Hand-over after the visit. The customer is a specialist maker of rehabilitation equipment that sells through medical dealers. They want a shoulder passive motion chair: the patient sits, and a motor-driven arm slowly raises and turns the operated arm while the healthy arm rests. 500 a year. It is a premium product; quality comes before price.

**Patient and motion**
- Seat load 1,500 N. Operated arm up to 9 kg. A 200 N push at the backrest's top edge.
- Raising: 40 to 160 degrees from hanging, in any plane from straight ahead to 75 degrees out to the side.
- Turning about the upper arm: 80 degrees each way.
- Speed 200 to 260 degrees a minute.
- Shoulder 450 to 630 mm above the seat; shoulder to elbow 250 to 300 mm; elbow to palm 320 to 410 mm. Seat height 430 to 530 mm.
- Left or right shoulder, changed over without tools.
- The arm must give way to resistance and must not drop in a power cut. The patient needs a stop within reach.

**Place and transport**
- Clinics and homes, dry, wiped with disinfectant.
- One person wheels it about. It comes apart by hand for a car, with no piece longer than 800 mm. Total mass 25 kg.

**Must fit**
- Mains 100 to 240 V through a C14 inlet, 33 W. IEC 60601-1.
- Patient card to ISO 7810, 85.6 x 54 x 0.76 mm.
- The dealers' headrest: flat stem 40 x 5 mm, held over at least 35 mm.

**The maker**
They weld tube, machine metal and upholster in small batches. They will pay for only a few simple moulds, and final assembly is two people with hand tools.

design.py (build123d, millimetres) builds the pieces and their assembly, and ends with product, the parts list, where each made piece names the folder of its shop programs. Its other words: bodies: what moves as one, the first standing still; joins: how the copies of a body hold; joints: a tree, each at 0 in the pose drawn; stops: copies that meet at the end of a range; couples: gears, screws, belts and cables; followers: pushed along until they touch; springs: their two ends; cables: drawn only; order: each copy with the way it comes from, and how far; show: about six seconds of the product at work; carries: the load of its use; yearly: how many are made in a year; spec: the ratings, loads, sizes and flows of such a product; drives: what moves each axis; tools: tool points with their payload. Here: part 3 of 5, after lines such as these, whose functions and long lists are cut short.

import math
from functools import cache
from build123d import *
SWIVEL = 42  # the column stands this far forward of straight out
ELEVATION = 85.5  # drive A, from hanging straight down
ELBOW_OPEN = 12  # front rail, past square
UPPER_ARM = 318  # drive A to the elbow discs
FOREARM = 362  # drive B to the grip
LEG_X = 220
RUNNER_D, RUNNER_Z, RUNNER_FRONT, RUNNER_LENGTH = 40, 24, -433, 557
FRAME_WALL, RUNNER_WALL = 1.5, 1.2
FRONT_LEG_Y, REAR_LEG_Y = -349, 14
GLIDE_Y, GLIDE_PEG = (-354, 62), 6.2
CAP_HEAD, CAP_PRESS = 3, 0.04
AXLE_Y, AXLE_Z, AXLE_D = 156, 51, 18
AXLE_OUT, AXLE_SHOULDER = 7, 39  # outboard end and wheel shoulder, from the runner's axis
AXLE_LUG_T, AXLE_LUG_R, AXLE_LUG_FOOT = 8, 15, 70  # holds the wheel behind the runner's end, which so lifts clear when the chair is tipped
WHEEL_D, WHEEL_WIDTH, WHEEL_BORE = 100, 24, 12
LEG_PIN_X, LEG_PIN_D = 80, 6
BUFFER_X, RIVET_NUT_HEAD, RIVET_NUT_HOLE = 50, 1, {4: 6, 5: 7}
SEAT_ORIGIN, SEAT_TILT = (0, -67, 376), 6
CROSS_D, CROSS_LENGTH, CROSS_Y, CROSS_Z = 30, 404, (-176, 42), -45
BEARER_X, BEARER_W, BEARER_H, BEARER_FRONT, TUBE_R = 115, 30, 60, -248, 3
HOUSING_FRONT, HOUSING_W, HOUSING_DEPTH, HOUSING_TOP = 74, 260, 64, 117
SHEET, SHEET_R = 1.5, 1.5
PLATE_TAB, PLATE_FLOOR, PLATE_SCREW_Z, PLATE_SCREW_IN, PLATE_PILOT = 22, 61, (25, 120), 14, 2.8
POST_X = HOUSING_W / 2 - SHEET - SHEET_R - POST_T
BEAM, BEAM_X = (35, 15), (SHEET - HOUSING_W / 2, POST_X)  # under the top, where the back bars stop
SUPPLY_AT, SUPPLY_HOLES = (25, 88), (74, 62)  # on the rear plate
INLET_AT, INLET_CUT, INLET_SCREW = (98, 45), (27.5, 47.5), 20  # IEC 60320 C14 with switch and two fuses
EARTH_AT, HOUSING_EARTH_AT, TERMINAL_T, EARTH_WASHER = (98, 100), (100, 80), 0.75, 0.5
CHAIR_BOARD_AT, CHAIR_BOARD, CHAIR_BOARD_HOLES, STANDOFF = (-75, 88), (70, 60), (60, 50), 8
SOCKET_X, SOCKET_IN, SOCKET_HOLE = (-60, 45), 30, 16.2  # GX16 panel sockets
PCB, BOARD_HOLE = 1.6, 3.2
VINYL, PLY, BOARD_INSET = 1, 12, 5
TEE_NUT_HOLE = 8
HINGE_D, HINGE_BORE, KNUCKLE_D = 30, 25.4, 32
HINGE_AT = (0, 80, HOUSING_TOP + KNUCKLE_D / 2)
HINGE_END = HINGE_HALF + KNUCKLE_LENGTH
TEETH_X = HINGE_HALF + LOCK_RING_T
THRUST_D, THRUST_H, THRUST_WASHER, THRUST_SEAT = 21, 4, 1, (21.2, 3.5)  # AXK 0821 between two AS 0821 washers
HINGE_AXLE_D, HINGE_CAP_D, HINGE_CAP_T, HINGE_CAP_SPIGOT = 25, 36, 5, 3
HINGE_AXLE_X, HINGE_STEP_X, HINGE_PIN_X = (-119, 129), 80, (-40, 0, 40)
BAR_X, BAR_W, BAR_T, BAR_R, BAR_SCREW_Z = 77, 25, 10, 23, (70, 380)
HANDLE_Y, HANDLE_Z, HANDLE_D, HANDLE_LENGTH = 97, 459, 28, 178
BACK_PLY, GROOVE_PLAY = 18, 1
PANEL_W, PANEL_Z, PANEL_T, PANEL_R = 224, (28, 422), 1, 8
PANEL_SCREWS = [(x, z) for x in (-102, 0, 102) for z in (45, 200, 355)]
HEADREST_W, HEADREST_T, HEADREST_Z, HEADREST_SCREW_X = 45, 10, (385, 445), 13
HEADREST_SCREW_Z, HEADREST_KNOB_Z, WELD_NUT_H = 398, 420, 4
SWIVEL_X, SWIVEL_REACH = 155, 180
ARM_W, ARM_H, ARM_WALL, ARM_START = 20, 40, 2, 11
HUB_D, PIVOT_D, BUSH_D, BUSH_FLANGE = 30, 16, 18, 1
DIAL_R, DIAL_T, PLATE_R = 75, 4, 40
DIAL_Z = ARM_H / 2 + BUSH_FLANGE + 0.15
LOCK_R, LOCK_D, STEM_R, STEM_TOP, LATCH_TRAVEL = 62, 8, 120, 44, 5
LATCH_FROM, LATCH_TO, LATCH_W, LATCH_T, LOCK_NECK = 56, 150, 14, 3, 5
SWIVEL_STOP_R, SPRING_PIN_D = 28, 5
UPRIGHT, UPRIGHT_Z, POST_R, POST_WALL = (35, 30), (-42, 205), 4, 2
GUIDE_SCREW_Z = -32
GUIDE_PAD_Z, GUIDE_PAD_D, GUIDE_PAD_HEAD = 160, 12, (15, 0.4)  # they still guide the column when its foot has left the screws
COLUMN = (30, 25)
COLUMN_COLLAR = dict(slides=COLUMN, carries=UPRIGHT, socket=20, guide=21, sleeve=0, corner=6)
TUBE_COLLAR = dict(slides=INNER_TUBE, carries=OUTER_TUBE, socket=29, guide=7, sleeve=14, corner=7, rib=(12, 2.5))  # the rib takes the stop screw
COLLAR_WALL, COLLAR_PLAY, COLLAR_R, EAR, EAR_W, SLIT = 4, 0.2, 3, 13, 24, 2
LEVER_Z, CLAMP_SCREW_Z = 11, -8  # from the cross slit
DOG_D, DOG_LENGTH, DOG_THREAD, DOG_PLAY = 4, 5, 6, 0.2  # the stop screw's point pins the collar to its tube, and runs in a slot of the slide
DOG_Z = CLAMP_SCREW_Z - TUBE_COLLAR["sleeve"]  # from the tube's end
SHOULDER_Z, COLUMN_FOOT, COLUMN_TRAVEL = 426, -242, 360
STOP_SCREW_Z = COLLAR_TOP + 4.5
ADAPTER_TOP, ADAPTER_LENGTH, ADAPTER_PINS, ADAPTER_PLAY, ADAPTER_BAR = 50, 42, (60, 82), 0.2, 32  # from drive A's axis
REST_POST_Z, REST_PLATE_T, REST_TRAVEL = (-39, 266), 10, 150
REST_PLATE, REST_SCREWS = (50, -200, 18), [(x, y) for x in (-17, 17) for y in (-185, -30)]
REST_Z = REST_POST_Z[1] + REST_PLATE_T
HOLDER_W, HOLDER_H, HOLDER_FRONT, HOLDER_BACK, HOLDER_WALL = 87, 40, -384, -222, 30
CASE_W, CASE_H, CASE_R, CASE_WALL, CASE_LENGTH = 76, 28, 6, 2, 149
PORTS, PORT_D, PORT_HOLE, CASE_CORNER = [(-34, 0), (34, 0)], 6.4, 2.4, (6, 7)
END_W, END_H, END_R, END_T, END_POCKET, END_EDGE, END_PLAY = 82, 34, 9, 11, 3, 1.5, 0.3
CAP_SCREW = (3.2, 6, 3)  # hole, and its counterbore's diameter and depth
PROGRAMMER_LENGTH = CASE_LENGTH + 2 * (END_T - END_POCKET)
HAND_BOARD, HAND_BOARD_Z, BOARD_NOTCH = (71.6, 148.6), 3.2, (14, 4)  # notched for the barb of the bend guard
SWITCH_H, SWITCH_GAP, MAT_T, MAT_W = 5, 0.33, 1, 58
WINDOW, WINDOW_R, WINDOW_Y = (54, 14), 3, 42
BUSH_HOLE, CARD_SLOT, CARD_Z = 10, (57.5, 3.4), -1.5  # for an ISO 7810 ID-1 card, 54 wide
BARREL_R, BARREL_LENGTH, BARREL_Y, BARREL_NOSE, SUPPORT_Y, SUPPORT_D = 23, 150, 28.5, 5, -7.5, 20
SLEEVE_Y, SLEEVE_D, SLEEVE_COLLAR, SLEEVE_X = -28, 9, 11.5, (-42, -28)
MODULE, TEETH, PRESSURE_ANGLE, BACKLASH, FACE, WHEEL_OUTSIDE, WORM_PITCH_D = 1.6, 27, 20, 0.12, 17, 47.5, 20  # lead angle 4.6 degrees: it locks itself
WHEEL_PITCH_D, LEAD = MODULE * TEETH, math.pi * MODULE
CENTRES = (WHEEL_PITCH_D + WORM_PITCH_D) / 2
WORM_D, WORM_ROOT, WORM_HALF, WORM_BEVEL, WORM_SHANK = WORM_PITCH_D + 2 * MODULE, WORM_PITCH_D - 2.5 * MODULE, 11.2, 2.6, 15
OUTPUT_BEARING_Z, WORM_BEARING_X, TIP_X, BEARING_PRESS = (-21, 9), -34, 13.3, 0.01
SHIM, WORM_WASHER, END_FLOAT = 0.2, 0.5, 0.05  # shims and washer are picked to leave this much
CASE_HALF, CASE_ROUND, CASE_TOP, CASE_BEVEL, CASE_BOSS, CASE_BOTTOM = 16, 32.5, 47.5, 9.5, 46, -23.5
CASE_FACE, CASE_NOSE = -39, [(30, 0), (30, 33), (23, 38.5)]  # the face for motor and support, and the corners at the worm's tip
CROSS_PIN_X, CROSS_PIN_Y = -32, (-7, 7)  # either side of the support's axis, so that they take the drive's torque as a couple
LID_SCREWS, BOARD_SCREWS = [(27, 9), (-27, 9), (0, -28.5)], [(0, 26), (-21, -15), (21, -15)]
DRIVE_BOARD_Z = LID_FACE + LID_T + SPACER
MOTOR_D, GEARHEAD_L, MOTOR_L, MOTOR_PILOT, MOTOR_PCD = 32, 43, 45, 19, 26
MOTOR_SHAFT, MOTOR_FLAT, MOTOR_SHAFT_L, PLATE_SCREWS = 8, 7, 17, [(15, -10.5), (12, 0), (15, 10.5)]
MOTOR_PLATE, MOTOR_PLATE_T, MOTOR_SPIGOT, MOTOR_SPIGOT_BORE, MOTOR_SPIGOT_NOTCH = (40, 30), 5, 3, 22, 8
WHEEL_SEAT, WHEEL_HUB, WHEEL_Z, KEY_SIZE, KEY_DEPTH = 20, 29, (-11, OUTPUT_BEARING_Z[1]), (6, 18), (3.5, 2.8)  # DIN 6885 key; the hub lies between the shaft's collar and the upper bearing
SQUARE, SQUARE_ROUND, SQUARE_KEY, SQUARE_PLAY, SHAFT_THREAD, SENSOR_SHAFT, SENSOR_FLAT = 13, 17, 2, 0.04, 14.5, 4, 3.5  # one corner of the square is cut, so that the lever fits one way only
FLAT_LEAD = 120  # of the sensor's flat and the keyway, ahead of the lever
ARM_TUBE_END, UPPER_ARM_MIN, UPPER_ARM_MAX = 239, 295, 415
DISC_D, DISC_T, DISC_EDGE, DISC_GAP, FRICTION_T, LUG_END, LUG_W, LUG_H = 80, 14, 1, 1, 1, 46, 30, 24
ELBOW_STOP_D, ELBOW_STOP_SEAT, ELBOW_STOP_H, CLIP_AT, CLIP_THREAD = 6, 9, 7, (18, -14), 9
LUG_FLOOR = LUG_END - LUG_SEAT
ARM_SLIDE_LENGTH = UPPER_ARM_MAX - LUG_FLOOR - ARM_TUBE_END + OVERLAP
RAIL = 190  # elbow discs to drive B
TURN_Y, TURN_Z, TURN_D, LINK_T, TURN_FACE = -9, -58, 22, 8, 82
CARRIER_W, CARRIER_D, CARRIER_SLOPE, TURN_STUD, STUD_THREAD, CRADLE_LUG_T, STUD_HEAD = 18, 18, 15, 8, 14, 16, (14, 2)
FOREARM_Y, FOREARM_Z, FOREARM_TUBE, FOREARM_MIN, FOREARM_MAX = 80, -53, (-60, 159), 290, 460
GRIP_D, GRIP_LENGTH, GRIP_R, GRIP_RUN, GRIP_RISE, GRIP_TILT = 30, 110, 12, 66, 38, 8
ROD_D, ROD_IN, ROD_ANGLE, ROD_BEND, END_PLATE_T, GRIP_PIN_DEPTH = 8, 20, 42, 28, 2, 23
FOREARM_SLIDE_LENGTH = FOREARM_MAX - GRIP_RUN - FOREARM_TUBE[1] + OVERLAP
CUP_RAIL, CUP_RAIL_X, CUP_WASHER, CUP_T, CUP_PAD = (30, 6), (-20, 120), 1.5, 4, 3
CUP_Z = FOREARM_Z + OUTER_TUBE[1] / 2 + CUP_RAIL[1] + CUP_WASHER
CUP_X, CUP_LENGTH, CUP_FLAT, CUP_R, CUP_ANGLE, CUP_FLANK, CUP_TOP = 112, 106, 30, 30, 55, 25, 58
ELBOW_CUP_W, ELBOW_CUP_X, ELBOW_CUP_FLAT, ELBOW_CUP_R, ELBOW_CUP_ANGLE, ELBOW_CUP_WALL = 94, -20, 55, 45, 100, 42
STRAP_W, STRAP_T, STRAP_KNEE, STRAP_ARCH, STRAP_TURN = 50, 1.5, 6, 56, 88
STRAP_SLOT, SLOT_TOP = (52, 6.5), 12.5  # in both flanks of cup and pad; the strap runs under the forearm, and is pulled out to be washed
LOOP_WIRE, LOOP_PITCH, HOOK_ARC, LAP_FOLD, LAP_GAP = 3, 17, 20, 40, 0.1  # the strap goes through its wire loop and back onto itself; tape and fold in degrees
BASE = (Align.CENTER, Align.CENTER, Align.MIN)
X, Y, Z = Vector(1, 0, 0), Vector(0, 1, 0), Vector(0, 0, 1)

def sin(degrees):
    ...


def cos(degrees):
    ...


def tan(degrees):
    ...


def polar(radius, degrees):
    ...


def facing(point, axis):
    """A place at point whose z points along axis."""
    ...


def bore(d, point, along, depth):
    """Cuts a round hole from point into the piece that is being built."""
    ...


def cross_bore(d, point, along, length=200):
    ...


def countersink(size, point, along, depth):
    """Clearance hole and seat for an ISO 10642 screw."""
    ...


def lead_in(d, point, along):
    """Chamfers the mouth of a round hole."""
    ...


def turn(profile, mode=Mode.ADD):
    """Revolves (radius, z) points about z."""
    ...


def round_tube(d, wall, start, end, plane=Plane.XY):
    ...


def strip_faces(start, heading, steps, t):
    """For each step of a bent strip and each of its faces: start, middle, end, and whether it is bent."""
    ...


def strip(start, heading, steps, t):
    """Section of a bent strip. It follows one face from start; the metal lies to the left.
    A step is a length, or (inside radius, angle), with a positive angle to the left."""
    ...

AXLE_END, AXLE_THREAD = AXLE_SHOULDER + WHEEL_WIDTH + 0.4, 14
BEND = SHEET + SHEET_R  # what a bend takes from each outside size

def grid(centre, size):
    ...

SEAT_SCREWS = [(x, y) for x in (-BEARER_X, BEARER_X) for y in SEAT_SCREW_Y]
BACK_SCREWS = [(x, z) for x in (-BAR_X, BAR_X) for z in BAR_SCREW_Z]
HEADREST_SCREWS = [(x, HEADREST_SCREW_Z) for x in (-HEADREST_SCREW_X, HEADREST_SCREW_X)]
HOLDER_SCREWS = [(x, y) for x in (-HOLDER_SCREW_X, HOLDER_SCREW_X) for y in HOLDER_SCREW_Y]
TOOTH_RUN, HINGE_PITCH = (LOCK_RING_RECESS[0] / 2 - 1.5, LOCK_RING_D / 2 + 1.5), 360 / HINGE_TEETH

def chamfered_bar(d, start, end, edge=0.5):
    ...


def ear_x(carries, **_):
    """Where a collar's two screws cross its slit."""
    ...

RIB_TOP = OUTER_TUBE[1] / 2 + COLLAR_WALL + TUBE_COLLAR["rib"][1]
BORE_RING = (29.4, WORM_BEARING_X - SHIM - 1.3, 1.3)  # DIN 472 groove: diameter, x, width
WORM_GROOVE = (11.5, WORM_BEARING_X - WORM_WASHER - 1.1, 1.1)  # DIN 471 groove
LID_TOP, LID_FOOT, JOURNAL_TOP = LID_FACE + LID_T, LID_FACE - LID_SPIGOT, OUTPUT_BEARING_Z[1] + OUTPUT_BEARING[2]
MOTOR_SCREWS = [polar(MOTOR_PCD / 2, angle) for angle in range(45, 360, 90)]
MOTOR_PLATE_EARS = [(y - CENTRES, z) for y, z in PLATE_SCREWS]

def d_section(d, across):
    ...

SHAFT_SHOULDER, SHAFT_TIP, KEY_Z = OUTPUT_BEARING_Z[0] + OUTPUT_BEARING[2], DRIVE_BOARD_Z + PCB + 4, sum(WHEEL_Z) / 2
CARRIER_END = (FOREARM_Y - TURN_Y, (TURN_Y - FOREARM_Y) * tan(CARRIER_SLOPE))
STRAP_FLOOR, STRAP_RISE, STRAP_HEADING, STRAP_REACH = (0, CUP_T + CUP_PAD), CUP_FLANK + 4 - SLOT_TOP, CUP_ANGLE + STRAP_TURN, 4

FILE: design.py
STRAP_ARC, LAP_T = 360 - 2 * STRAP_HEADING, STRAP_T + LAP_GAP


def strap_root(rise, lap=0):
    """From the middle of the pad out through a slot, up the flank and in over the arm; lap is what lies between the strap and the bridge over the slot."""
    return [CUP_FLAT / 2, (CUP_R - CUP_PAD - STRAP_T, CUP_ANGLE), SLOT_TOP - 3 * STRAP_T - lap, (STRAP_T, -90), CUP_T + CUP_PAD - 2 * STRAP_T, (STRAP_T + lap, 90), rise, (STRAP_KNEE + lap, STRAP_TURN)]


def strap_end(steps):
    return strip_faces(STRAP_FLOOR, 0, steps, STRAP_T)[-1][0][2]


NEAR_ROOT, FAR_ROOT = strap_root(STRAP_RISE), strap_root(STRAP_RISE + (LOOP_WIRE - LAP_GAP) / sin(STRAP_TURN), LAP_T)
KNEE_END, SPAN_WAY = strap_end(NEAR_ROOT), Vector(polar(1, STRAP_HEADING))
STRAP_SPAN = ((STRAP_ARCH + STRAP_T) * sin(STRAP_HEADING) - KNEE_END.X) / cos(STRAP_HEADING)
LOOP_AT = KNEE_END + SPAN_WAY * (STRAP_SPAN - STRAP_REACH - LOOP_PITCH / 2) + polar(LOOP_WIRE / 2, STRAP_HEADING - 90)  # as seen from the far side
LAP_REACH = (LOOP_AT - strap_end(FAR_ROOT)).dot(SPAN_WAY) - LOOP_PITCH / 2
LAP_BENDS = LOOP_WIRE / 2 + 2 * STRAP_T  # the two radii with which the lap closes behind the wire
LAP_SLOPE = (LOOP_WIRE - LAP_GAP - LAP_BENDS * (1 - cos(LAP_FOLD))) / sin(LAP_FOLD)
# The loop is sewn in with a box stitch over a lap of 75. The tail keeps 45 of hook tape on a forearm of 110.
STRAP_LAP = [(step[0] - math.copysign(LAP_T, step[1]), -step[1]) if isinstance(step, tuple) else step for step in FAR_ROOT[:0:-1]]
STRAP_FAR = FAR_ROOT + [LAP_REACH, (LOOP_WIRE / 2, 180 + LAP_FOLD), LAP_SLOPE, (STRAP_T, -LAP_FOLD), LAP_REACH - LAP_BENDS * sin(LAP_FOLD) - LAP_SLOPE * cos(LAP_FOLD)] + STRAP_LAP
STRAP_NEAR = NEAR_ROOT + [STRAP_SPAN, (STRAP_ARCH, STRAP_ARC), STRAP_REACH, (LOOP_WIRE / 2, -180), STRAP_REACH, (STRAP_ARCH + STRAP_T + LOOP_WIRE, -STRAP_ARC), STRAP_SPAN]
HOOK_TAPE = [STRAP_SPAN, (STRAP_ARCH + STRAP_T, HOOK_ARC)]


def make_arm_strap():
    """One length of loop-faced webbing: from its wire loop through both slots, over the forearm, through the loop and back."""
    with BuildPart() as strap:
        for steps, across in ((STRAP_NEAR, Y), (STRAP_FAR, -Y)):
            extrude(Plane(origin=(0, 0, 0), x_dir=across, z_dir=across.cross(Z)) * strip(STRAP_FLOOR, 0, steps, STRAP_T), amount=STRAP_W / 2, both=True)
    return strap.part


def make_hook_tape():
    """Sewn on the strap's tail; drawn as thick as it is with the strap's pile pressed into it."""
    with BuildPart() as tape:
        extrude(Plane.YZ * strip((0, 0), 0, HOOK_TAPE, LOOP_WIRE), amount=STRAP_W / 2, both=True)
    return tape.part


# ================================================================ bought parts, modelled simply
HEADS = {"cap": {3: (5.5, 3), 4: (7, 4)}, "button": {4: (7.6, 2.2), 5: (9.5, 2.75), 6: (10.5, 3.3)},
         "pan": {3: (5.6, 2.4), 4: (8, 3.1)}, "tapping": {2.9: (5.5, 2.4), 3.5: (6.6, 2.9)}}
NUTS = {3: (5.5, 2.4), 4: (7, 3.2), 8: (13, 4), 16: (18, 2)}
CABLE_D, LEVER_STUD, LEVER_NUT, KNOB_STUD = 5, 30, (12, 7), 25


def hexagon(across, start, length, mode=Mode.ADD):
    with BuildSketch(Plane.XY.offset(start)) as section:
        RegularPolygon(across / 2, 6, major_radius=False)
    extrude(section.sketch, amount=length, mode=mode)


def shank(d, length):
    return [(0, -length), (0.38 * d, -length), (d / 2, 0.12 * d - length), (d / 2, 0)]


@cache
def screw(kind, d, length):
    with BuildPart() as part:
        if kind == "countersunk":
            turn(shank(d, length)[:3] + [(d / 2, -0.62 * d), (1.12 * d, 0), (0, 0)])
            hexagon(0.62 * d, 0, -0.4 * d, Mode.SUBTRACT)
        elif kind == "set":
            turn(shank(d, length) + [(0, 0)])
            hexagon(d / 2, 0, -0.4 * d, Mode.SUBTRACT)
        else:
            across, high = HEADS[kind][d]
            rim, crown = {"cap": (0.9, 0.45), "button": (0.3, 0.3)}.get(kind, (0.55, 0.33))
            tip = [(0, -length), (0.1 * d, -length), (d / 2, 0.8 * d - length), (d / 2, 0)] if kind == "tapping" else shank(d, length)
            turn(tip + [(across / 2, 0), (across / 2, rim * high), (crown * across, high), (0, high)])
            hexagon(0.62 * d, high, -0.55 * high, Mode.SUBTRACT)
    return part.part


@cache
def nut(d, height=None):
    """With a height, a nut with a nylon insert."""
    across, high = NUTS[d]
    with BuildPart() as part:
        hexagon(across, 0, high)
        if height:
            Cylinder(0.47 * across, height, align=BASE)
        Hole(d / 2)
    return part.part


@cache
def make_lever_nut():
    with BuildPart() as part:
        turn(chamfered_bar(LEVER_NUT[0], 0, LEVER_NUT[1], 0.8))
        Hole(2.5)
        with Locations((0, 0, LEVER_NUT[1])):
            Box(LEVER_NUT[0], 1.6, 2, rotation=(0, 0, 60), mode=Mode.SUBTRACT)
    return part.part


@cache
def make_slide_stop_screw():
    tip = -DOG_THREAD - DOG_LENGTH
    with BuildPart() as part:
        turn([(0, tip), (DOG_D / 2, tip), (DOG_D / 2, -DOG_THREAD)] + shank(6, DOG_THREAD)[1:] + [(4.5, 0), (4.5, 2.4), (3.8, 3.1), (0, 3.1)])
        with Locations((0, 0, 3.1)):
            Box(9, 1, 3.2, mode=Mode.SUBTRACT)
    return part.part


@cache
def ring(inside, outside, length):
    with BuildPart() as part:
        round_tube(outside, (outside - inside) / 2, 0, length)
    return part.part


@cache
def pin(d, length, wall=0):
    """A dowel, or with a wall a slotted spring pin."""
    with BuildPart() as part:
        turn(chamfered_bar(d, 0, length, d / 10))
        if wall:
            Hole(d / 2 - wall)
            Box(d, d / 10, length, align=(Align.MIN, Align.CENTER, Align.MIN), mode=Mode.SUBTRACT)
    return part.part


@cache
def bearing(size, outer):
    inside, outside, width = size
    split_at = inside + 0.38 * (outside - inside)
    return ring(split_at + 0.2, outside, width) if outer else ring(inside, split_at, width)


NEEDLE_BEARING_BORE = 8  # shaft diameter, inside the needles
NEEDLE_BEARING_OD = 12  # outside diameter, once pressed in
NEEDLE_BEARING_L = 8  # width
NEEDLE_BEARING_NEEDLE = 1.5  # needle diameter
NEEDLE_BEARING_N = 15  # needles
NEEDLE_BEARING_WALL = 0.5  # cup wall


@cache
def make_needle_bearing_cup():
    with BuildPart() as cup:
        Cylinder(NEEDLE_BEARING_OD / 2, NEEDLE_BEARING_L)
        fillet(cup.edges().filter_by(GeomType.CIRCLE), 0.8 * NEEDLE_BEARING_WALL)  # drawn and rolled over
        Cylinder(NEEDLE_BEARING_OD / 2 - NEEDLE_BEARING_WALL, NEEDLE_BEARING_L - 2 * NEEDLE_BEARING_WALL, mode=Mode.SUBTRACT)
        Cylinder(NEEDLE_BEARING_BORE / 2 + 0.2 * NEEDLE_BEARING_NEEDLE, NEEDLE_BEARING_L, mode=Mode.SUBTRACT)  # the lips keep the cage in
    return Pos(0, 0, NEEDLE_BEARING_L / 2) * cup.part


@cache
def make_needle_bearing_needles():
    middle, room = (NEEDLE_BEARING_BORE + NEEDLE_BEARING_NEEDLE) / 2, NEEDLE_BEARING_L - 2 * NEEDLE_BEARING_WALL
    with BuildPart() as needles:
        Cylinder(middle + 0.25 * NEEDLE_BEARING_NEEDLE, room - 0.2)  # the cage
        Cylinder(middle - 0.2 * NEEDLE_BEARING_NEEDLE, room, mode=Mode.SUBTRACT)
        with PolarLocations(middle, NEEDLE_BEARING_N):
            Cylinder(NEEDLE_BEARING_NEEDLE / 2 - 0.01, room - 0.4 * NEEDLE_BEARING_NEEDLE - 0.6)
    return Pos(0, 0, NEEDLE_BEARING_L / 2) * needles.part


@cache
def shaft_circlip(groove_d, lug):
    inner = groove_d / 2
    with BuildPart() as clip:
        with BuildSketch():
            with Locations((0, 0.4)):
                Circle(inner + 1.6)
            Rectangle(9, inner + lug, align=(Align.CENTER, Align.MAX))
            Circle(inner + lug, mode=Mode.INTERSECT)
            Circle(inner, mode=Mode.SUBTRACT)
            Rectangle(2.6, inner + lug + 1, align=(Align.CENTER, Align.MAX), mode=Mode.SUBTRACT)
            with Locations(*[(x, 2.2 - inner - lug) for x in (-2.9, 2.9)]):
                Circle(0.85, mode=Mode.SUBTRACT)
        extrude(amount=1)
    return clip.part


@cache
def make_bore_ring():
    outer, lug = BORE_RING[0] / 2, 4.8
    with BuildPart() as clip:
        with BuildSketch():
            Circle(outer)
            with Locations((0, -0.5)):
                Circle(outer - 2.1, mode=Mode.SUBTRACT)
            with Locations((0, lug - outer)):
                Rectangle(13, lug, align=(Align.CENTER, Align.MAX))
            Circle(outer, mode=Mode.INTERSECT)
            Rectangle(5.2, outer + 1, align=(Align.CENTER, Align.MAX), mode=Mode.SUBTRACT)
            with Locations(*[(x, 2.9 - outer) for x in (-4.5, 4.5)]):
                Circle(1, mode=Mode.SUBTRACT)
        extrude(amount=1.2)
    return clip.part


@cache
def rivet_nut(d):
    """Drawn before its neck is folded behind the wall."""
    body, length = RIVET_NUT_HOLE[d] / 2, 2 * d + 2
    with BuildPart() as part:
        turn([(d / 2, -length), (body - 0.4, -length), (body, 0.4 - length), (body, 0), (body + 1.5, 0), (body + 1.5, RIVET_NUT_HEAD),
              (d / 2 + 0.3, RIVET_NUT_HEAD), (d / 2 + 0.3, -d - 1.5), (d / 2, -d - 1.5)])
    return part.part


def make_headrest_nut():
    with BuildPart() as part:
        hexagon(9, 0, WELD_NUT_H)
        Hole(2.5)
    return part.part


STUD_FLANGE = 1

@cache
def make_earth_stud():
    with BuildPart() as stud:
        turn([(0, 0), (4, 0), (4, STUD_FLANGE), (2, STUD_FLANGE), (2, 9.5), (1.5, 10), (0, 10)])
    return stud.part


def wheel_gap(z):
    """One tooth gap of the worm wheel, about +y at the height z: what a hob of the worm's shape leaves as the two roll together."""
    tip, low = WORM_PITCH_D / 2 + 1.25 * MODULE, max(abs(z), WORM_ROOT / 2)
    root = CENTRES - math.sqrt(tip**2 - z**2) + 0.001

    def flank(radius, side):
        angles = []
        for hob in (low + (tip - low) * k / 60 for k in range(61)):
            y = CENTRES - math.sqrt(max(hob**2 - z**2, 0))
            x = side * (LEAD / 4 + BACKLASH / 2 - (hob - WORM_PITCH_D / 2) * tan(PRESSURE_ANGLE)) - LEAD * math.asin(z / hob) / math.tau
            reach = math.sqrt(radius**2 - y**2) if radius > y else None
            angles += [side * (math.asin(at / radius) - (at - x) / (WHEEL_PITCH_D / 2)) for at in (reach, -reach)] if reach else []
        return Vector(*polar(radius, 90 - side * math.degrees(max(angles))), z)

    left, right = ([flank(root + (WHEEL_OUTSIDE / 2 + 0.3 - root) * share, side) for share in (0, 0.12, 0.3, 0.52, 0.76, 1)] for side in (-1, 1))
    return Face(Wire([Spline(left), Line(left[-1], right[-1]), Spline(right[::-1]), Line(right[0], left[0])]))


@cache
def make_worm_wheel():
    """The first tooth lies on +x."""
    gap = loft([wheel_gap((FACE / 2 + 0.1) * k / 4) for k in range(-4, 5)])
    with BuildPart() as wheel:
        Cylinder(WHEEL_OUTSIDE / 2, FACE)
        Torus(CENTRES, WORM_PITCH_D / 2 - MODULE, mode=Mode.SUBTRACT)  # the throat
        with PolarLocations(0, TEETH, 180 / TEETH - 90):
            add(gap, mode=Mode.SUBTRACT)
        turn(chamfered_bar(WHEEL_HUB, *WHEEL_Z))
        Hole(WHEEL_SEAT / 2)
        for z, along in zip(WHEEL_Z, (Z, -Z)):
            lead_in(WHEEL_SEAT, (0, 0, z), along)
        Box(WHEEL_SEAT / 2 + KEY_DEPTH[1], KEY_SIZE[0], 50, align=(Align.MIN, Align.CENTER, Align.CENTER), mode=Mode.SUBTRACT)
    return wheel.part


@cache
def make_wheel_key():
    with BuildPart() as key:
        with BuildSketch():
            SlotOverall(KEY_SIZE[1], KEY_SIZE[0])
        extrude(amount=KEY_SIZE[0])
    return key.part


@cache
def tube_plug(size, wall, corner=None, deep=12, head=CAP_HEAD, over=0):
    """The tube's end lies on z = 0, and the tube runs down from it."""
    with BuildPart() as plug:
        for inset, length, mode in ((-over, head, Mode.ADD), (wall - CAP_PRESS / 2, -deep, Mode.ADD), (wall + 2, -deep, Mode.SUBTRACT)):
            with BuildSketch():
                if corner:
                    RectangleRounded(size[0] - 2 * inset, size[1] - 2 * inset, max(corner - inset, 0.5))
                else:
                    Circle(size / 2 - inset)
            extrude(amount=length, mode=mode)
        fillet(plug.faces().sort_by(Axis.Z)[-1].edges(), 0.45 * head)
    return plug.part


@cache
def make_glide():
    """z = 0 is the floor."""
    barb = RUNNER_Z - RUNNER_D / 2 + RUNNER_WALL + 0.4
    with BuildPart() as glide:
        Box(45, 46, 21, align=BASE)
        chamfer(glide.edges().filter_by(Axis.Y).group_by(Axis.Z)[0], 9)
        cross_bore(RUNNER_D, (0, 0, RUNNER_Z), Y)
        turn([(0, 0), (3, 0), (3, barb), (3.5, barb), (2.4, 10), (0, 10)])
        with Locations((0, 0, 4)):
            Box(8, 1.5, 7, align=BASE, mode=Mode.SUBTRACT)
    return glide.part


@cache
def make_wheel():
    with BuildPart() as wheel:
        Cylinder(WHEEL_D / 2, WHEEL_WIDTH, align=BASE)
        fillet(wheel.edges().filter_by(GeomType.CIRCLE), 7)
        for face, floor in ((0, 10), (WHEEL_WIDTH, WHEEL_WIDTH - 10)):
            turn([(13, face), (14, floor), (34, floor), (36, face)], Mode.SUBTRACT)
        with PolarLocations(24, 6):
            with Locations((0, 0, WHEEL_WIDTH / 2)):
                Box(24, 3, WHEEL_WIDTH - 6)
        Hole(WHEEL_BORE / 2)
    return wheel.part


BUFFER_SEAT = 4.2


@cache
def make_buffer():
    with BuildPart() as buffer:
        turn([(2.65, 0), (15, 0), (12.5, -15), (5.5, -15), (5.5, -BUFFER_SEAT), (2.65, -BUFFER_SEAT)])
    return buffer.part


PIN_EYE, PIN_RING, KEY_RING, RING_WIRE = 7.25, 11.75, 9.25, 1.5  # the eye over the pin's shoulder; the rings' radii
EYE_CENTRE, EYE_BORE, EYE_WIRE = 10.8, 8, 4.4


@cache
def make_leg_pin():
    with BuildPart() as part:
        turn(shank(LEG_PIN_D, CROSS_D + 7) + [(5, 0), (5, 2), (3, 2), (3, 10), (0, 10)])
        with Locations(*[(side * 4.75, 0, 2) for side in (-1, 1)]):
            Box(6, 8, 8, align=BASE, mode=Mode.SUBTRACT)
        cross_bore(2.5, (0, 0, PIN_EYE), X)
        with Locations((2.2, 0, -CROSS_D - 1.25)):
            Sphere(1.25)
    return part.part


@cache
def wire_ring(radius):
    with BuildPart() as part:
        Torus(radius, RING_WIRE / 2, rotation=(90, 0, 0))
    return part.part


def make_chain_eye():
    with BuildPart() as eye:
        turn(shank(5, 14) + [(4, 0), (4, 1), (EYE_WIRE / 2 - 0.2, 1), (EYE_WIRE / 2 - 0.2, 4), (0, 4)])
        with Locations((0, 0, EYE_CENTRE)):
            Torus((EYE_BORE + EYE_WIRE) / 2, EYE_WIRE / 2, rotation=(0, 90, 0))
    return eye.part


KEY_RING_Z = -CROSS_D / 2 - RIVET_NUT_HEAD - EYE_CENTRE - EYE_BORE / 2 + RING_WIRE / 2 + 0.3 - KEY_RING  # from the front cross tube's axis
PIN_RING_Y = CROSS_D / 2 + PIN_EYE
CHAIN_HOOK = Vector(LEG_PIN_X, PIN_RING_Y, -PIN_RING) + Vector(cos(-115), 0, sin(-115)) * (PIN_RING - 1.2)
CHAIN_START = Vector(0, 0, KEY_RING_Z) + Vector(cos(-60), 0, sin(-60)) * (KEY_RING - 1.2)
CHAIN_SPAN = CHAIN_HOOK - CHAIN_START
CHAIN_LINKS, CHAIN_WIRE, CHAIN_BORE = 13, 1.6, 3.4


@cache
def make_chain():
    """Hangs in the plane y = 0, from the key ring at the origin to one pin's ring."""
    hang = Spline((0, 0), (32, -29), (math.hypot(CHAIN_SPAN.X, CHAIN_SPAN.Y), CHAIN_SPAN.Z), tangents=[polar(1, -60), polar(1, 68)])
    joints = [hang @ (k / CHAIN_LINKS) for k in range(CHAIN_LINKS + 1)]
    with BuildPart() as chain:
        for k, (a, b) in enumerate(zip(joints, joints[1:])):
            along, middle = Vector((b - a).X, 0, (b - a).Y), Vector((a + b).X, 0, (a + b).Y) / 2
            with BuildSketch(Plane(origin=middle, x_dir=along, z_dir=Y if k % 2 else along.cross(Y))):
                SlotOverall(along.length + 2 * CHAIN_WIRE - 0.3, CHAIN_BORE + 2 * CHAIN_WIRE)
                SlotOverall(along.length - 0.3, CHAIN_BORE, mode=Mode.SUBTRACT)
            extrude(amount=CHAIN_WIRE / 2, both=True)
    return chain.part


@cache
def make_tee_nut():
    with BuildPart() as part:
        turn([(3, 1.3), (9.5, 1.3), (9.5, 0), (TEE_NUT_HOLE / 2, 0), (TEE_NUT_HOLE / 2, -7), (3.6, -7.7), (3, -7.7)])
    return part.part


@cache
def make_swivel_bush():
    with BuildPart() as bush:
        turn([(PIVOT_D / 2, BUSH_FLANGE), (12, BUSH_FLANGE), (12, 0), (BUSH_D / 2, 0), (BUSH_D / 2, -10.2), (BUSH_D / 2 - 0.3, -11), (PIVOT_D / 2, -11)])
    return bush.part


def crown(d, foot, high):
    """Bevels the top of the knob that is being built."""
    turn([(0, foot), (d / 2 + 1, foot), (d / 2 + 1, foot + high - 0.16 * d), (0.3 * d, foot + high), (0, foot + high)], Mode.INTERSECT)


@cache
def round_knob(d, high, stud):
    with BuildPart() as knob:
        with BuildSketch():
            Circle(d / 2)
            with PolarLocations(d * 0.72, 12):
                Circle(d * 0.235, mode=Mode.SUBTRACT)
        extrude(amount=high)
        crown(d, 0, high)
        turn(shank(5, stud) + [(0, 0)])
    return knob.part


def make_elbow_knob():
    """Three shallow lobes, on a steel bush."""
    d, high, bush = 42, 16, (12, 5)
    with BuildPart() as knob:
        with BuildSketch(Plane.XY.offset(bush[1])) as grip:
            Circle(d)
            for angle in (0, 120, 240):
                with Locations(polar(9, angle)):
                    Circle(d / 2 + 6, mode=Mode.INTERSECT)
            fillet(grip.vertices(), 12)
        extrude(amount=high)
        crown(d, bush[1], high)
        turn(shank(8, KNOB_STUD) + [(bush[0] / 2, 0), (bush[0] / 2, bush[1]), (0, bush[1])])
    return knob.part


@cache
def wing_knob(span, high, stud=0):
    """M8, with a stud, or else with a threaded bush."""
    with BuildPart() as knob:
        with BuildSketch(Plane.XZ) as wing:
            Polygon((-7, 3), (7, 3), (span / 2, 7), (span / 2, high), (-span / 2, high), (-span / 2, 7), align=None)
            fillet(wing.vertices().group_by(Axis.Y)[-1], 5)
        extrude(amount=4, both=True)
        turn([(0, 0), (8, 0), (8, 8), (6.5, high - 1), (0, high - 1)])
        if stud:
            turn(shank(8, stud) + [(0, 0)])
        else:
            bore(8, (0, 0, 0), Z, 13)
    return knob.part


def make_cradle_nut():
    with BuildPart() as part:
        turn(chamfered_bar(18, 0, 12, 0.8))
        with PolarLocations(9.2, 24):
            Cylinder(0.7, 12, align=BASE, mode=Mode.SUBTRACT)  # the knurl
        Hole(4)
    return part.part


def make_strap_loop():
    with BuildPart() as loop:
        with BuildSketch(mode=Mode.PRIVATE) as middle:
            RectangleRounded(STRAP_W + 2 * LOOP_WIRE + 1, LOOP_PITCH, LOOP_WIRE)
        with BuildSketch(Plane.YZ):
            with Locations((LOOP_PITCH / 2, 0)):
                Circle(LOOP_WIRE / 2)
        sweep(path=middle.wire())
    return loop.part


@cache
def make_cam_lever():
    """Drawn shut; the handle lies along x."""
    with BuildPart() as lever:
        with BuildSketch(Plane.XZ):
            with BuildLine():
                ThreePointArc((0, 15), (-6, 9), (0, 3))
                ThreePointArc((0, 3), (4.2, 4.8), (6, 9))
                Polyline((6, 9), (8, 7.6), (48, 7.6), (48, 10))
                ThreePointArc((48, 10), (24, 13.8), (0, 15))
            make_face()
        extrude(amount=6, both=True)
        turn(shank(5, LEVER_STUD) + [(6, 0), (6, 3.5), (0, 3.5)])
    return lever.part


SUPPLY_SIZE, SUPPLY_STEP, SUPPLY_TERMINAL, SUPPLY_PITCH = (99, 82, 30), 17, 16, 9.5


def make_power_supply():
    length, width, high = SUPPLY_SIZE
    with BuildPart() as supply:
        Box(*SUPPLY_SIZE, align=BASE)
        with Locations((length / 2, 0, SUPPLY_TERMINAL)):
            Box(2 * SUPPLY_STEP, width, high, align=BASE, mode=Mode.SUBTRACT)
        with Locations((length / 2 - SUPPLY_STEP / 2, 0, SUPPLY_TERMINAL)):
            with GridLocations(0, SUPPLY_PITCH, 1, 6):
                Box(SUPPLY_STEP - 4, 1.2, 6, align=BASE)
        with Locations((-8, 0, high)):
            with GridLocations(9, 0, 8, 1):
                Box(4, width - 16, 2, mode=Mode.SUBTRACT)
        for x, y in grid((0, 0), SUPPLY_HOLES):
            bore(3, (x, y, 0), Z, 2.5)
    return supply.part


INLET_FLANGE, INLET_DEEP = 3, 24


def make_mains_inlet():
    with BuildPart() as inlet:
        with BuildSketch():
            RectangleRounded(31, 51.5, 2)
            SlotOverall(50, 12)
        extrude(amount=INLET_FLANGE)
        with BuildSketch():
            RectangleRounded(INLET_CUT[0] - 0.3, INLET_CUT[1] - 0.3, 2)
        extrude(amount=-INLET_DEEP)
        with BuildSketch(Plane.XY.offset(INLET_FLANGE)):
            Polygon((-12, -21), (12, -21), (12, -10), (7, -5), (-7, -5), (-12, -10), align=None)
        extrude(amount=-17, mode=Mode.SUBTRACT)
        with Locations(*[(x, y, -14) for x, y in ((-7, -15), (7, -15), (0, -11))]):
            Box(2, 4, 14, align=BASE)
        with Locations((0, 14, INLET_FLANGE)):
            Box(19, 13, 4, rotation=(0, 9, 0))
        with Locations((0, 1, INLET_FLANGE)):
            Box(22, 7, 1.2)
        with Locations(*[(x, 14, -INLET_DEEP) for x in (-8, 0, 8)]):
            Box(0.8, 4.8, 16)
        for side in (-1, 1):
            countersink(3, (side * INLET_SCREW, 0, INLET_FLANGE), -Z, INLET_FLANGE)
    return inlet.part


@cache
def make_earth_terminal():
    with BuildPart() as terminal:
        with BuildSketch():
            Circle(4)
            Rectangle(9, 2.8, align=(Align.MIN, Align.CENTER))
            Circle(2.15, mode=Mode.SUBTRACT)
        extrude(amount=TERMINAL_T)
        with Locations(facing((7, 0, 2.2), X)):
            Cylinder(2.15, 10, align=BASE)
    return terminal.part


@cache
def make_earth_washer():
    with BuildPart() as washer:
        round_tube(8, 1.85, 0, EARTH_WASHER)
        with PolarLocations(4, 11):
            Box(1.6, 0.5, EARTH_WASHER, align=BASE, mode=Mode.SUBTRACT)
    return washer.part


SOCKET_BACK, PLUG_LENGTH = 12, 40


@cache
def make_socket():
    with BuildPart() as socket:
        turn([(0, -SOCKET_BACK), (4.6, -SOCKET_BACK), (4.6, -7.5), (8, -7.5), (8, -2.5), (9.5, -2.5), (9.5, 0), (8, 0), (8, 11.5), (6.6, 11.5), (6.6, 0.5), (0, 0.5)])
    return socket.part


@cache
def make_plug():
    """As plugged in, from the socket's origin."""
    with BuildPart() as plug:
        turn([(0, 1), (6.45, 1), (6.45, 11.5), (8, 11.5), (8, 4.5), (9.5, 4.5), (9.5, 15), (8.5, 15), (8.5, 28), (6, 32), (6, PLUG_LENGTH), (0, PLUG_LENGTH)])
    return plug.part


@cache
def make_gearmotor():
    with BuildPart() as motor:
        turn(chamfered_bar(MOTOR_D, -GEARHEAD_L, 0))
        turn(chamfered_bar(MOTOR_D, -GEARHEAD_L - MOTOR_L, -GEARHEAD_L))
        Cylinder(MOTOR_PILOT / 2, 3, align=BASE)
        bore(MOTOR_SHAFT + 0.1, (0, 0, 3), -Z, 11)
        for x, y in MOTOR_SCREWS:
            bore(3, (x, y, 0), -Z, 6)
    return motor.part


@cache
def make_gearmotor_shaft():
    with BuildPart() as shaft:
        turn(chamfered_bar(MOTOR_SHAFT, -7.9, MOTOR_SHAFT_L, 0.3))
        with Locations((MOTOR_FLAT - MOTOR_SHAFT / 2, 0, 4)):
            Box(MOTOR_SHAFT, MOTOR_SHAFT, MOTOR_SHAFT_L, align=(Align.MIN, Align.CENTER, Align.MIN), mode=Mode.SUBTRACT)
    return shaft.part


SENSOR_H = 2.1


@cache
def make_angle_sensor():
    with BuildPart() as sensor:
        Box(11, 12, SENSOR_H, align=BASE)
        Hole(2.85)
        bore(7.1, (0, 0, 0), Z, 1.5)
    return sensor.part


@cache
def make_sensor_rotor():
    with BuildPart() as rotor:
        turn([(0, 0.05), (3.5, 0.05), (3.5, 1.45), (2.8, 1.45), (2.8, SENSOR_H), (0, SENSOR_H)])
        extrude(d_section(SENSOR_SHAFT + 0.02, SENSOR_FLAT + 0.02), amount=SENSOR_H, mode=Mode.SUBTRACT)
    return rotor.part


@cache
def make_cable_sleeve():
    with BuildPart() as sleeve:
        turn(chamfered_bar(SLEEVE_D, *SLEEVE_X, 0.8))
        turn(chamfered_bar(SLEEVE_COLLAR, SLEEVE_X[1] - 2, SLEEVE_X[1], 0.3))
        Hole(CABLE_D / 2)
    return sleeve.part


CLIP_SCREW, CLIP_T = 10.5, 1.2


def make_cable_clip():
    with BuildPart() as clip:
        with BuildSketch(Plane.XZ):
            Rectangle(CLIP_SCREW + 5, 2 * CLIP_T, align=Align.MIN)
            with Locations((0, CABLE_D / 2 + CLIP_T)):
                Circle(CABLE_D / 2 + CLIP_T)
                Circle(CABLE_D / 2, mode=Mode.SUBTRACT)
        extrude(amount=5, both=True)
        cross_bore(4.4, (CLIP_SCREW, 0, 0), Z)
    return clip.part


def make_cable_branch():
    with BuildPart() as branch:
        Box(15, 10, 13)
        fillet(branch.edges(), 2.5)
    return branch.part


GUARD_R, GUARD_ANGLE, GUARD_START = 30, 64, 5


def make_bend_guard():
    """Sits in the cap's hole on z = 0, and droops toward -y under the cable's weight."""
    bend, back, neck = Axis((0, -GUARD_R, GUARD_START), X), END_POCKET - END_T, BUSH_HOLE / 2
    with BuildPart() as guard:
        turn([(0, back - 2), (neck - 0.2, back - 2), (neck + 0.5, back), (neck, back), (neck, 0), (8, 0), (7, GUARD_START), (0, GUARD_START)])
        for k in range(9):
            with BuildSketch(Plane.XY.offset(GUARD_START), mode=Mode.PRIVATE) as rib:
                Circle(3.6 if k % 2 else 5.4 - 0.1 * k)
            revolve(rib.sketch.rotate(bend, k * GUARD_ANGLE / 9), bend, GUARD_ANGLE / 9)
        with BuildSketch(Plane.XY.offset(GUARD_START)):
            Circle(CABLE_D / 2)
        revolve(axis=bend, revolution_arc=GUARD_ANGLE + 2, mode=Mode.SUBTRACT)
        bore(CABLE_D, (0, 0, GUARD_START), -Z, 20)
    return guard.part


# ================================================================ where the pieces stand
def frame(origin, x, z):
    return Location(Plane(origin=origin, x_dir=x, z_dir=z))


SIDES = (-1, 1)
OVER = Rot(180, 0, 0)
SEAT = Pos(*SEAT_ORIGIN) * Rot(-SEAT_TILT, 0, 0)
AXLES = [frame((side * LEG_X, AXLE_Y, AXLE_Z), -Y * side, -X * side) for side in SIDES]
FRONT_CROSS = SEAT * Pos(0, CROSS_Y[0], CROSS_Z)
HOUSING = SEAT * frame((0, HOUSING_FRONT, -BEARER_H / 2), -X, Y)
REAR = SEAT * frame((0, HOUSING_FRONT + HOUSING_DEPTH, -BEARER_H / 2), X, -Y)
SOCKETS = [REAR * facing((x, SHEET, SOCKET_IN), -Y) for x in SOCKET_X]
SUPPLY, INLET, EARTH = REAR * Pos(*SUPPLY_AT, SHEET), REAR * Pos(*INLET_AT) * Rot(0, 180, 0), REAR * Pos(*EARTH_AT, SHEET)
HOUSING_EARTH = REAR * Pos(*HOUSING_EARTH_AT, HOUSING_DEPTH - SHEET) * OVER
EARTH_STACKS = [EARTH * Pos(0, 0, STUD_FLANGE + 2 * TERMINAL_T), HOUSING_EARTH * Pos(0, 0, STUD_FLANGE + TERMINAL_T)]
UNDER_FRAME = FRONT_CROSS * Pos(0, 0, -CROSS_D / 2 - RIVET_NUT_HEAD)
SEAT_BOARD = SEAT * Pos(0, 0, BEARER_H / 2)
HINGE = SEAT * Pos(*HINGE_AT)
WING_X = HINGE_END + HINGE_CAP_T - THRUST_SEAT[1] + THRUST_H
THRUST = HINGE * facing((WING_X - THRUST_H, 0, 0), X)
BACK = HINGE * frame((0, HINGE_D / 2, 0), X, -Y)

DIALS = [SEAT * Pos(side * SWIVEL_X, 0, 0) * Rot(0, 0, 90 - 90 * side) for side in SIDES]
ARMS = [DIALS[0] * Rot(0, 0, SWIVEL), DIALS[1]]
POSTS = [arm * Pos(SWIVEL_REACH, 0, 0) for arm in ARMS]
MAST, REST = POSTS[0] * Rot(0, 0, 180), POSTS[1] * Pos(0, 0, REST_Z)
PROGRAMMER = REST * Pos(0, HOLDER_BACK - BEND - PROGRAMMER_LENGTH / 2, SHEET - HOLDER_H + END_H / 2)
END_CAPS = [PROGRAMMER * frame((0, side * CASE_LENGTH / 2, 0), -X * side, Y * side) for side in SIDES]

DRIVE_A = MAST * frame((0, -SUPPORT_Y, SHOULDER_Z), Z, -X)
OUTPUT_ANGLES = (180 + ELEVATION, 0)
UPPER = DRIVE_A * Rot(0, 0, OUTPUT_ANGLES[0]) * Rot(-90, 0, 0)
ELBOW = UPPER * Pos(UPPER_ARM, 0, 0)
LOWER_DISC, FRONT = ELBOW * Rot(0, 180, 0), ELBOW * Rot(0, 0, 90 - ELBOW_OPEN)
CLIP = LOWER_DISC * Pos(*CLIP_AT, DISC_T) * Rot(0, 0, -90)
SUPPORT = FRONT * Pos(RAIL, 0, -SUPPORT_Y)
DRIVES = [DRIVE_A, SUPPORT * Rot(90, 0, 0)]
OUTPUTS = [drive * Rot(0, 0, angle) for drive, angle in zip(DRIVES, OUTPUT_ANGLES)]
SHAFTS = [output * Rot(0, 0, FLAT_LEAD) for output in OUTPUTS]
MOTORS = [drive * frame((CASE_FACE - MOTOR_PLATE_T, CENTRES, 0), Y, X) for drive in DRIVES]
WORMS = [drive * frame((0, CENTRES, 0), -Y, X) * Rot(0, 0, TEETH * (angle + FLAT_LEAD - 90)) for drive, angle in zip(DRIVES, OUTPUT_ANGLES)]
TURN = SUPPORT * frame((TURN_FACE, TURN_Y, TURN_Z), Y, X)
CRADLE_EYE = TURN * Pos(*CARRIER_END, CARRIER_W)
CRADLE, CUPS = SUPPORT * Pos(0, FOREARM_Y, FOREARM_Z), SUPPORT * Pos(0, FOREARM_Y, CUP_Z)
ELBOW_CUP, FOREARM_CUP = CUPS * Pos(ELBOW_CUP_X, 0, 0) * Rot(0, 0, 180), CUPS * Pos(CUP_X, 0, 0)
ALONG = frame((0, 0, 0), -Y, X)  # lays a tube's z along the limb
SLIDES = [UPPER * Pos(UPPER_ARM - LUG_FLOOR - ARM_SLIDE_LENGTH, 0, 0) * ALONG, CRADLE * Pos(FOREARM - GRIP_RUN - FOREARM_SLIDE_LENGTH, 0, 0) * ALONG]
SLIDE_END, HAND = CRADLE * Pos(FOREARM - GRIP_RUN, 0, 0) * ALONG, CRADLE * Pos(FOREARM, 0, 0) * Rot(GRIP_TILT, 0, 0)
GRIP = HAND * frame((0, 0, GRIP_RISE), (cos(ROD_ANGLE), 0, sin(ROD_ANGLE)), Y)
STOP_NUT = MAST * facing((0, -COLUMN[1] / 2, STOP_SCREW_Z), -Y)
BRANCH = MAST * Pos(28, 0, SHOULDER_Z - 118) * Rot(30, 0, 0)

COLLARS = [post * Pos(0, 0, UPRIGHT_Z[1]) for post in POSTS] + [UPPER * Pos(ARM_TUBE_END, 0, 0) * ALONG, CRADLE * Pos(FOREARM_TUBE[1], 0, 0) * ALONG]
EARS = [collar * Pos(ear_x(**kind), 0, -kind["sleeve"]) for collar, kind in zip(COLLARS, (COLUMN_COLLAR, COLUMN_COLLAR, TUBE_COLLAR, TUBE_COLLAR))]
LEVER_SIDES = (-1, 1, -1, 1)


def on_ears(z, way):
    """On each collar's ear, on the lever's side (way 1) or the other."""
    return [ear * frame((0, way * side * EAR_W / 2, z), X, Y * way * side) for ear, side in zip(EARS, LEVER_SIDES)]


def on(frames, *places):
    return [at * place for at in frames for place in places]


def spots(points, z, turned=Location()):
    return [Pos(x, y, z) * turned for x, y in points]


PLACES = {
    # leg frames
    "Runner": [Pos(side * LEG_X, RUNNER_FRONT, RUNNER_Z) for side in SIDES],
    "Leg bow": [Pos(side * LEG_X, FRONT_LEG_Y, RUNNER_Z) for side in SIDES],
    "Rear leg": [Pos(side * LEG_X, REAR_LEG_Y, RUNNER_Z) for side in SIDES],
    "Leg stub": [SEAT * Pos(side * LEG_X, y, CROSS_Z) * Rot(0, 0, 90 + 90 * side) for side in SIDES for y in CROSS_Y],
    "Axle lug": [frame((side * LEG_X - AXLE_LUG_T / 2, AXLE_Y, AXLE_Z), Y, X) for side in SIDES],
    "Wheel axle": AXLES,
    "Runner cap": [facing((side * LEG_X, y, RUNNER_Z), way) for side in SIDES for y, way in ((RUNNER_FRONT, -Y), (RUNNER_FRONT + RUNNER_LENGTH, Y))],
    "Glide": [Pos(side * LEG_X, y, 0) for side in SIDES for y in GLIDE_Y],
    "Wheel": on(AXLES, Pos(0, 0, AXLE_SHOULDER + 0.2)),
    "Wheel washer": on(AXLES, Pos(0, 0, AXLE_END)),
    "Wheel screw": on(AXLES, Pos(0, 0, AXLE_END + 1.5)),
    # seat frame
    "Front cross tube": [FRONT_CROSS],
    "Rear cross tube": [SEAT * Pos(0, CROSS_Y[1], CROSS_Z)],
    "Seat bearer": [SEAT * Pos(side * BEARER_X, 0, 0) for side in SIDES],
    "Bearer cap": [SEAT * frame((side * BEARER_X, BEARER_FRONT, 0), X, -Y) for side in SIDES],
    "Dial": on(DIALS, Pos(0, 0, DIAL_Z)),
    "Swivel plate": [DIALS[0] * Pos(0, 0, -DIAL_Z) * OVER, DIALS[1] * Pos(0, 0, -DIAL_Z - DIAL_T)],
    "Housing": [HOUSING],
    "Housing beam": [SEAT * Pos(0, HOUSING_FRONT + BEND + BEAM[0] / 2, HOUSING_TOP - SHEET - BEAM[1] / 2)],
    "Hinge post": [SEAT * frame((POST_X, HOUSING_FRONT, -BEARER_H / 2), Y, X)],
    "Hinge knuckle": [HINGE * facing((-HINGE_END, 0, 0), X)],
    "Locking knuckle": [HINGE * frame((HINGE_END, 0, 0), Y, -X)],
    "Frame nut": [FRONT_CROSS * Pos(x, 0, -CROSS_D / 2) * OVER for x in (-BUFFER_X, 0, BUFFER_X)],
    "Buffer": [UNDER_FRAME * Pos(side * BUFFER_X, 0, 0) for side in SIDES],
    "Buffer screw": [UNDER_FRAME * Pos(side * BUFFER_X, 0, -BUFFER_SEAT) * OVER for side in SIDES],
    "Leg pin": [FRONT_CROSS * frame((side * LEG_PIN_X, CROSS_D / 2, 0), X, Y) for side in SIDES],
    "Pin ring": [FRONT_CROSS * Pos(side * LEG_PIN_X, PIN_RING_Y, -PIN_RING) for side in SIDES],
    "Chain eye": [UNDER_FRAME * OVER],
    "Key ring": [FRONT_CROSS * Pos(0, 0, KEY_RING_Z)],
    "Chain": [FRONT_CROSS * frame((side * CHAIN_START.X, 0, CHAIN_START.Z), (side * CHAIN_SPAN.X, CHAIN_SPAN.Y, 0), Z) for side in SIDES],
    # electrics in the housing
    "Rear plate": [REAR],
    "Rear plate screw": [REAR * facing((side * HOUSING_W / 2, y, PLATE_SCREW_IN), X * side) for side in SIDES for y in PLATE_SCREW_Z],
    "Power supply": [SUPPLY],
    "Supply screw": on([REAR], *spots(grid(SUPPLY_AT, SUPPLY_HOLES), 0, OVER)),
    "Mains inlet": [INLET],
    "Inlet screw": [INLET * Pos(side * INLET_SCREW, 0, INLET_FLANGE) for side in SIDES],
    "Inlet nut": [INLET * Pos(side * INLET_SCREW, 0, -SHEET) * OVER for side in SIDES],
    "Earth stud": [EARTH, HOUSING_EARTH],
    "Earth terminal": [EARTH * Pos(0, 0, STUD_FLANGE) * Rot(0, 0, -90), EARTH * Pos(0, 0, STUD_FLANGE + TERMINAL_T) * Rot(0, 0, 90), HOUSING_EARTH * Pos(0, 0, STUD_FLANGE) * Rot(0, 0, -90)],
    "Earth washer": EARTH_STACKS,
    "Earth nut": on(EARTH_STACKS, Pos(0, 0, EARTH_WASHER)),
    "Standoff": on([REAR], *spots(grid(CHAIR_BOARD_AT, CHAIR_BOARD_HOLES), 0)),
    "Chair board": [REAR * Pos(*CHAIR_BOARD_AT, STANDOFF)],
    "Chair board screw": on([REAR], *spots(grid(CHAIR_BOARD_AT, CHAIR_BOARD_HOLES), STANDOFF + PCB)),
    "Socket": SOCKETS[1:],
    "Drive socket": SOCKETS[:1],
    "Socket nut": on(SOCKETS, Pos(0, 0, SHEET)),
    "Plug": SOCKETS[1:],
    "Drive plug": SOCKETS[:1],
    # seat and backrest
    "Seat board": [SEAT_BOARD],
    "Seat foam": [SEAT_BOARD],
    "Seat cover": [SEAT_BOARD],
    "Tee nut": on([SEAT_BOARD], *spots(SEAT_SCREWS, PLY)) + on([BACK], *spots(BACK_SCREWS, BACK_PLY - BAR_T)),
    "Seat screw": on([SEAT_BOARD], *spots(SEAT_SCREWS, -FRAME_WALL, OVER)),
    "Hinge tube": [HINGE * frame((0, 0, 0), Y, X)],
    "Hinge axle": [HINGE * frame((0, 0, 0), Y, X)],
    "Lock ring": [HINGE * frame((TEETH_X, 0, 0), Y, X), HINGE * frame((TEETH_X, 0, 0), Y, -X) * Rot(0, 0, HINGE_PITCH / 2)],
    "Hinge pin": [HINGE * facing((x, HINGE_D / 2, 0), -Y) for x in HINGE_PIN_X],
    "Hinge plug": [HINGE * facing((-HINGE_END, 0, 0), -X)],
    "Hinge cap": [HINGE * facing((HINGE_END, 0, 0), X)],
    "Thrust bearing": [THRUST],
    "Thrust bearing washer": [THRUST * Pos(0, 0, THRUST_H - THRUST_WASHER)],
    "Backrest wing screw": [HINGE * frame((WING_X, 0, 0), Y + Z * 1.5, X)],
    "Back bar": [HINGE * frame((side * BAR_X, HINGE_D / 2, 0), Z, Y) for side in SIDES],
    "Handle": [HINGE * facing((-HANDLE_LENGTH / 2, HANDLE_Y, HANDLE_Z), X)],
    "Handle cap": [HINGE * facing((side * HANDLE_LENGTH / 2, HANDLE_Y, HANDLE_Z), X * side) for side in SIDES],
    "Back board": [BACK],
    "Back foam": [BACK],
    "Back cover": [BACK],
    "Back screw": on([BACK], *spots(BACK_SCREWS, -BAR_T, OVER)),
    "Back panel": [BACK * Pos(0, 0, -BAR_T - PANEL_T)],
    "Panel screw": on([BACK], *spots(PANEL_SCREWS, -BAR_T - PANEL_T, OVER)),
    "Headrest socket": [BACK * Pos(0, 0, -HEADREST_T / 2)],
    "Headrest screw": on([BACK], *spots(HEADREST_SCREWS, -ARM_WALL, OVER)),
    "Headrest tee nut": on([BACK], *spots(HEADREST_SCREWS, BACK_PLY - BAR_T)),
    "Headrest nut": [BACK * Pos(0, HEADREST_KNOB_Z, -HEADREST_T) * OVER],
    "Headrest knob": [BACK * Pos(0, HEADREST_KNOB_Z, -HEADREST_T - WELD_NUT_H) * OVER],
    # swivel arms
    "Swivel hub": ARMS,
    "Swivel arm": ARMS,
    "Upright": POSTS,
    "Swivel bush": on(ARMS, Pos(0, 0, ARM_H / 2), OVER * Pos(0, 0, ARM_H / 2)),
    "Pivot pin": on(DIALS, Pos(0, 0, DIAL_Z + DIAL_T)),
    "Pivot circlip": on(DIALS, Pos(0, 0, -DIAL_Z - DIAL_T - 1.15)),
    "Swivel stop pin": on(ARMS, Pos(SWIVEL_STOP_R, 0, -ARM_H / 2 - 5)),
    "Latch bar": on(ARMS, Pos(0, 0, -ARM_H / 2 - LATCH_T)),
    "Lock pin": on(ARMS, Pos(LOCK_R, 0, -ARM_H / 2)),
    "Latch stem": on(ARMS, Pos(STEM_R, 0, -ARM_H / 2)),
    "Latch screw": on(ARMS, Pos(STEM_R, 0, -ARM_H / 2 - LATCH_T) * OVER),
    "Latch spring": on(ARMS, Pos(STEM_R, 0, ARM_H / 2)),
    "Latch knob": on(ARMS, Pos(STEM_R, 0, STEM_TOP)),
    "Guide screw": on(POSTS, *[facing((0, side * (COLUMN[1] / 2 + 4.05), GUIDE_SCREW_Z), Y * side) for side in SIDES]),
    "Guide pad": on(POSTS, *[facing((0, side * (UPRIGHT[1] / 2 - POST_WALL), GUIDE_PAD_Z), Y * side) for side in SIDES]),
    "Column collar": COLLARS[:2],
    "Tube collar": COLLARS[2:],
    "Cam lever": [at * Rot(0, 0, turned) for at, turned in zip(on_ears(LEVER_Z, 1), (-20, 20, 0, 0))],
    "Lever nut": on_ears(LEVER_Z, -1),
    "Collar screw": on_ears(CLAMP_SCREW_Z, -1),
    "Collar nut": on_ears(CLAMP_SCREW_Z, 1),
    "Slide stop screw": on(COLLARS[2:], facing((0, RIB_TOP, DOG_Z), Y)),
    # healthy-arm rest and programmer
    "Armrest post": POSTS[1:],
    "Armrest plate": [REST * Pos(0, 0, -REST_PLATE_T)],
    "Armrest board": [REST],
    "Armrest foam": [REST],
    "Armrest cover": [REST],
    "Armrest plate screw": on([REST], *spots(REST_SCREWS, -REST_PLATE_T, OVER)),
    "Armrest screw": on([REST], *spots(HOLDER_SCREWS, -SHEET, OVER)),
    "Programmer holder": [REST * Pos(0, 0, -HOLDER_H)],
    "Programmer case": [PROGRAMMER],

    "Keymat": [PROGRAMMER * Pos(0, 0, CASE_H / 2 - CASE_WALL - MAT_T)],
    "Display window": [PROGRAMMER * Pos(0, WINDOW_Y, CASE_H / 2 - CASE_WALL)],
    "Programmer board": [PROGRAMMER * Pos(0, 0, HAND_BOARD_Z)],
    "Cable cap": END_CAPS[:1],
    "Card cap": END_CAPS[1:],
    "Cap screw": on(END_CAPS, *spots(PORTS, END_T - END_POCKET - CAP_SCREW[2])),
    "Bend guard": [END_CAPS[0] * Pos(0, 0, END_T - END_POCKET)],
    # column
    "Column": [MAST],
    "Column cap": [MAST * Pos(0, 0, COLUMN_FOOT) * OVER, POSTS[1] * Pos(0, 0, REST_POST_Z[0]) * OVER],
    "Column stop nut": [STOP_NUT],
    "Column stop screw": [STOP_NUT * Pos(0, 0, RIVET_NUT_HEAD)],
    "Column adapter": [MAST * Pos(0, 0, SHOULDER_Z)],
    "Adapter pin": [MAST * facing((-COLUMN[0] / 2, 0, SHOULDER_Z - below), X) for below in ADAPTER_PINS],
    "Cable branch": [BRANCH],
    # drives A and B
    "Gear case": DRIVES,
    "Case pin": on(DRIVES, *[Pos(CROSS_PIN_X, SUPPORT_Y + y, -CASE_HALF) for y in CROSS_PIN_Y]),
    "Output bearing outer": on(DRIVES, *[Pos(0, 0, z) for z in OUTPUT_BEARING_Z]),
    "Output bearing inner": on(DRIVES, *[Pos(0, 0, z) for z in OUTPUT_BEARING_Z]),
    "Worm bearing outer": on(WORMS, Pos(0, 0, WORM_BEARING_X)),
    "Worm bearing inner": on(WORMS, Pos(0, 0, WORM_BEARING_X)),
    "Worm washer": on(WORMS, Pos(0, 0, WORM_BEARING_X - WORM_WASHER)),
    "Worm circlip": on(WORMS, Pos(0, 0, WORM_GROOVE[1] + END_FLOAT)),
    "Tip bearing outer": on(WORMS, Pos(0, 0, TIP_X)),
    "Tip bearing inner": on(WORMS, Pos(0, 0, TIP_X)),
    "Worm": WORMS,
    "Worm shim": on(WORMS, Pos(0, 0, WORM_BEARING_X - SHIM)),
    "Bore ring": on(WORMS, Pos(0, 0, BORE_RING[1] + END_FLOAT)),
    "Output shaft": SHAFTS,
    "Wheel key": on(SHAFTS, frame((WHEEL_SEAT / 2 - KEY_DEPTH[0], 0, KEY_Z), Z, X)),
    "Worm wheel": SHAFTS,
    "Output shim": on(DRIVES, Pos(0, 0, JOURNAL_TOP)),
    "Gear lid": DRIVES,
    "Lid screw": on(DRIVES, *spots(LID_SCREWS, LID_TOP)),
    "Gearmotor": MOTORS,
    "Gearmotor shaft": on(WORMS, Pos(0, 0, CASE_FACE - MOTOR_PLATE_T)),
    "Motor plate": MOTORS,
    "Motor screw": on(MOTORS, *spots(MOTOR_SCREWS, MOTOR_PLATE_T)),
    "Motor plate screw": on(MOTORS, *spots(MOTOR_PLATE_EARS, 0, OVER)),
    "Board spacer": on(DRIVES, *spots(BOARD_SCREWS, LID_TOP)),
    "Drive board": on(DRIVES, Pos(0, 0, DRIVE_BOARD_Z)),
    "Drive board screw": on(DRIVES, *spots(BOARD_SCREWS, DRIVE_BOARD_Z + PCB)),
    "Angle sensor": on(DRIVES, Pos(0, 0, DRIVE_BOARD_Z + PCB)),
    "Angle sensor rotor": on(SHAFTS, Pos(0, 0, DRIVE_BOARD_Z + PCB)),
    "Inner cover": DRIVES,
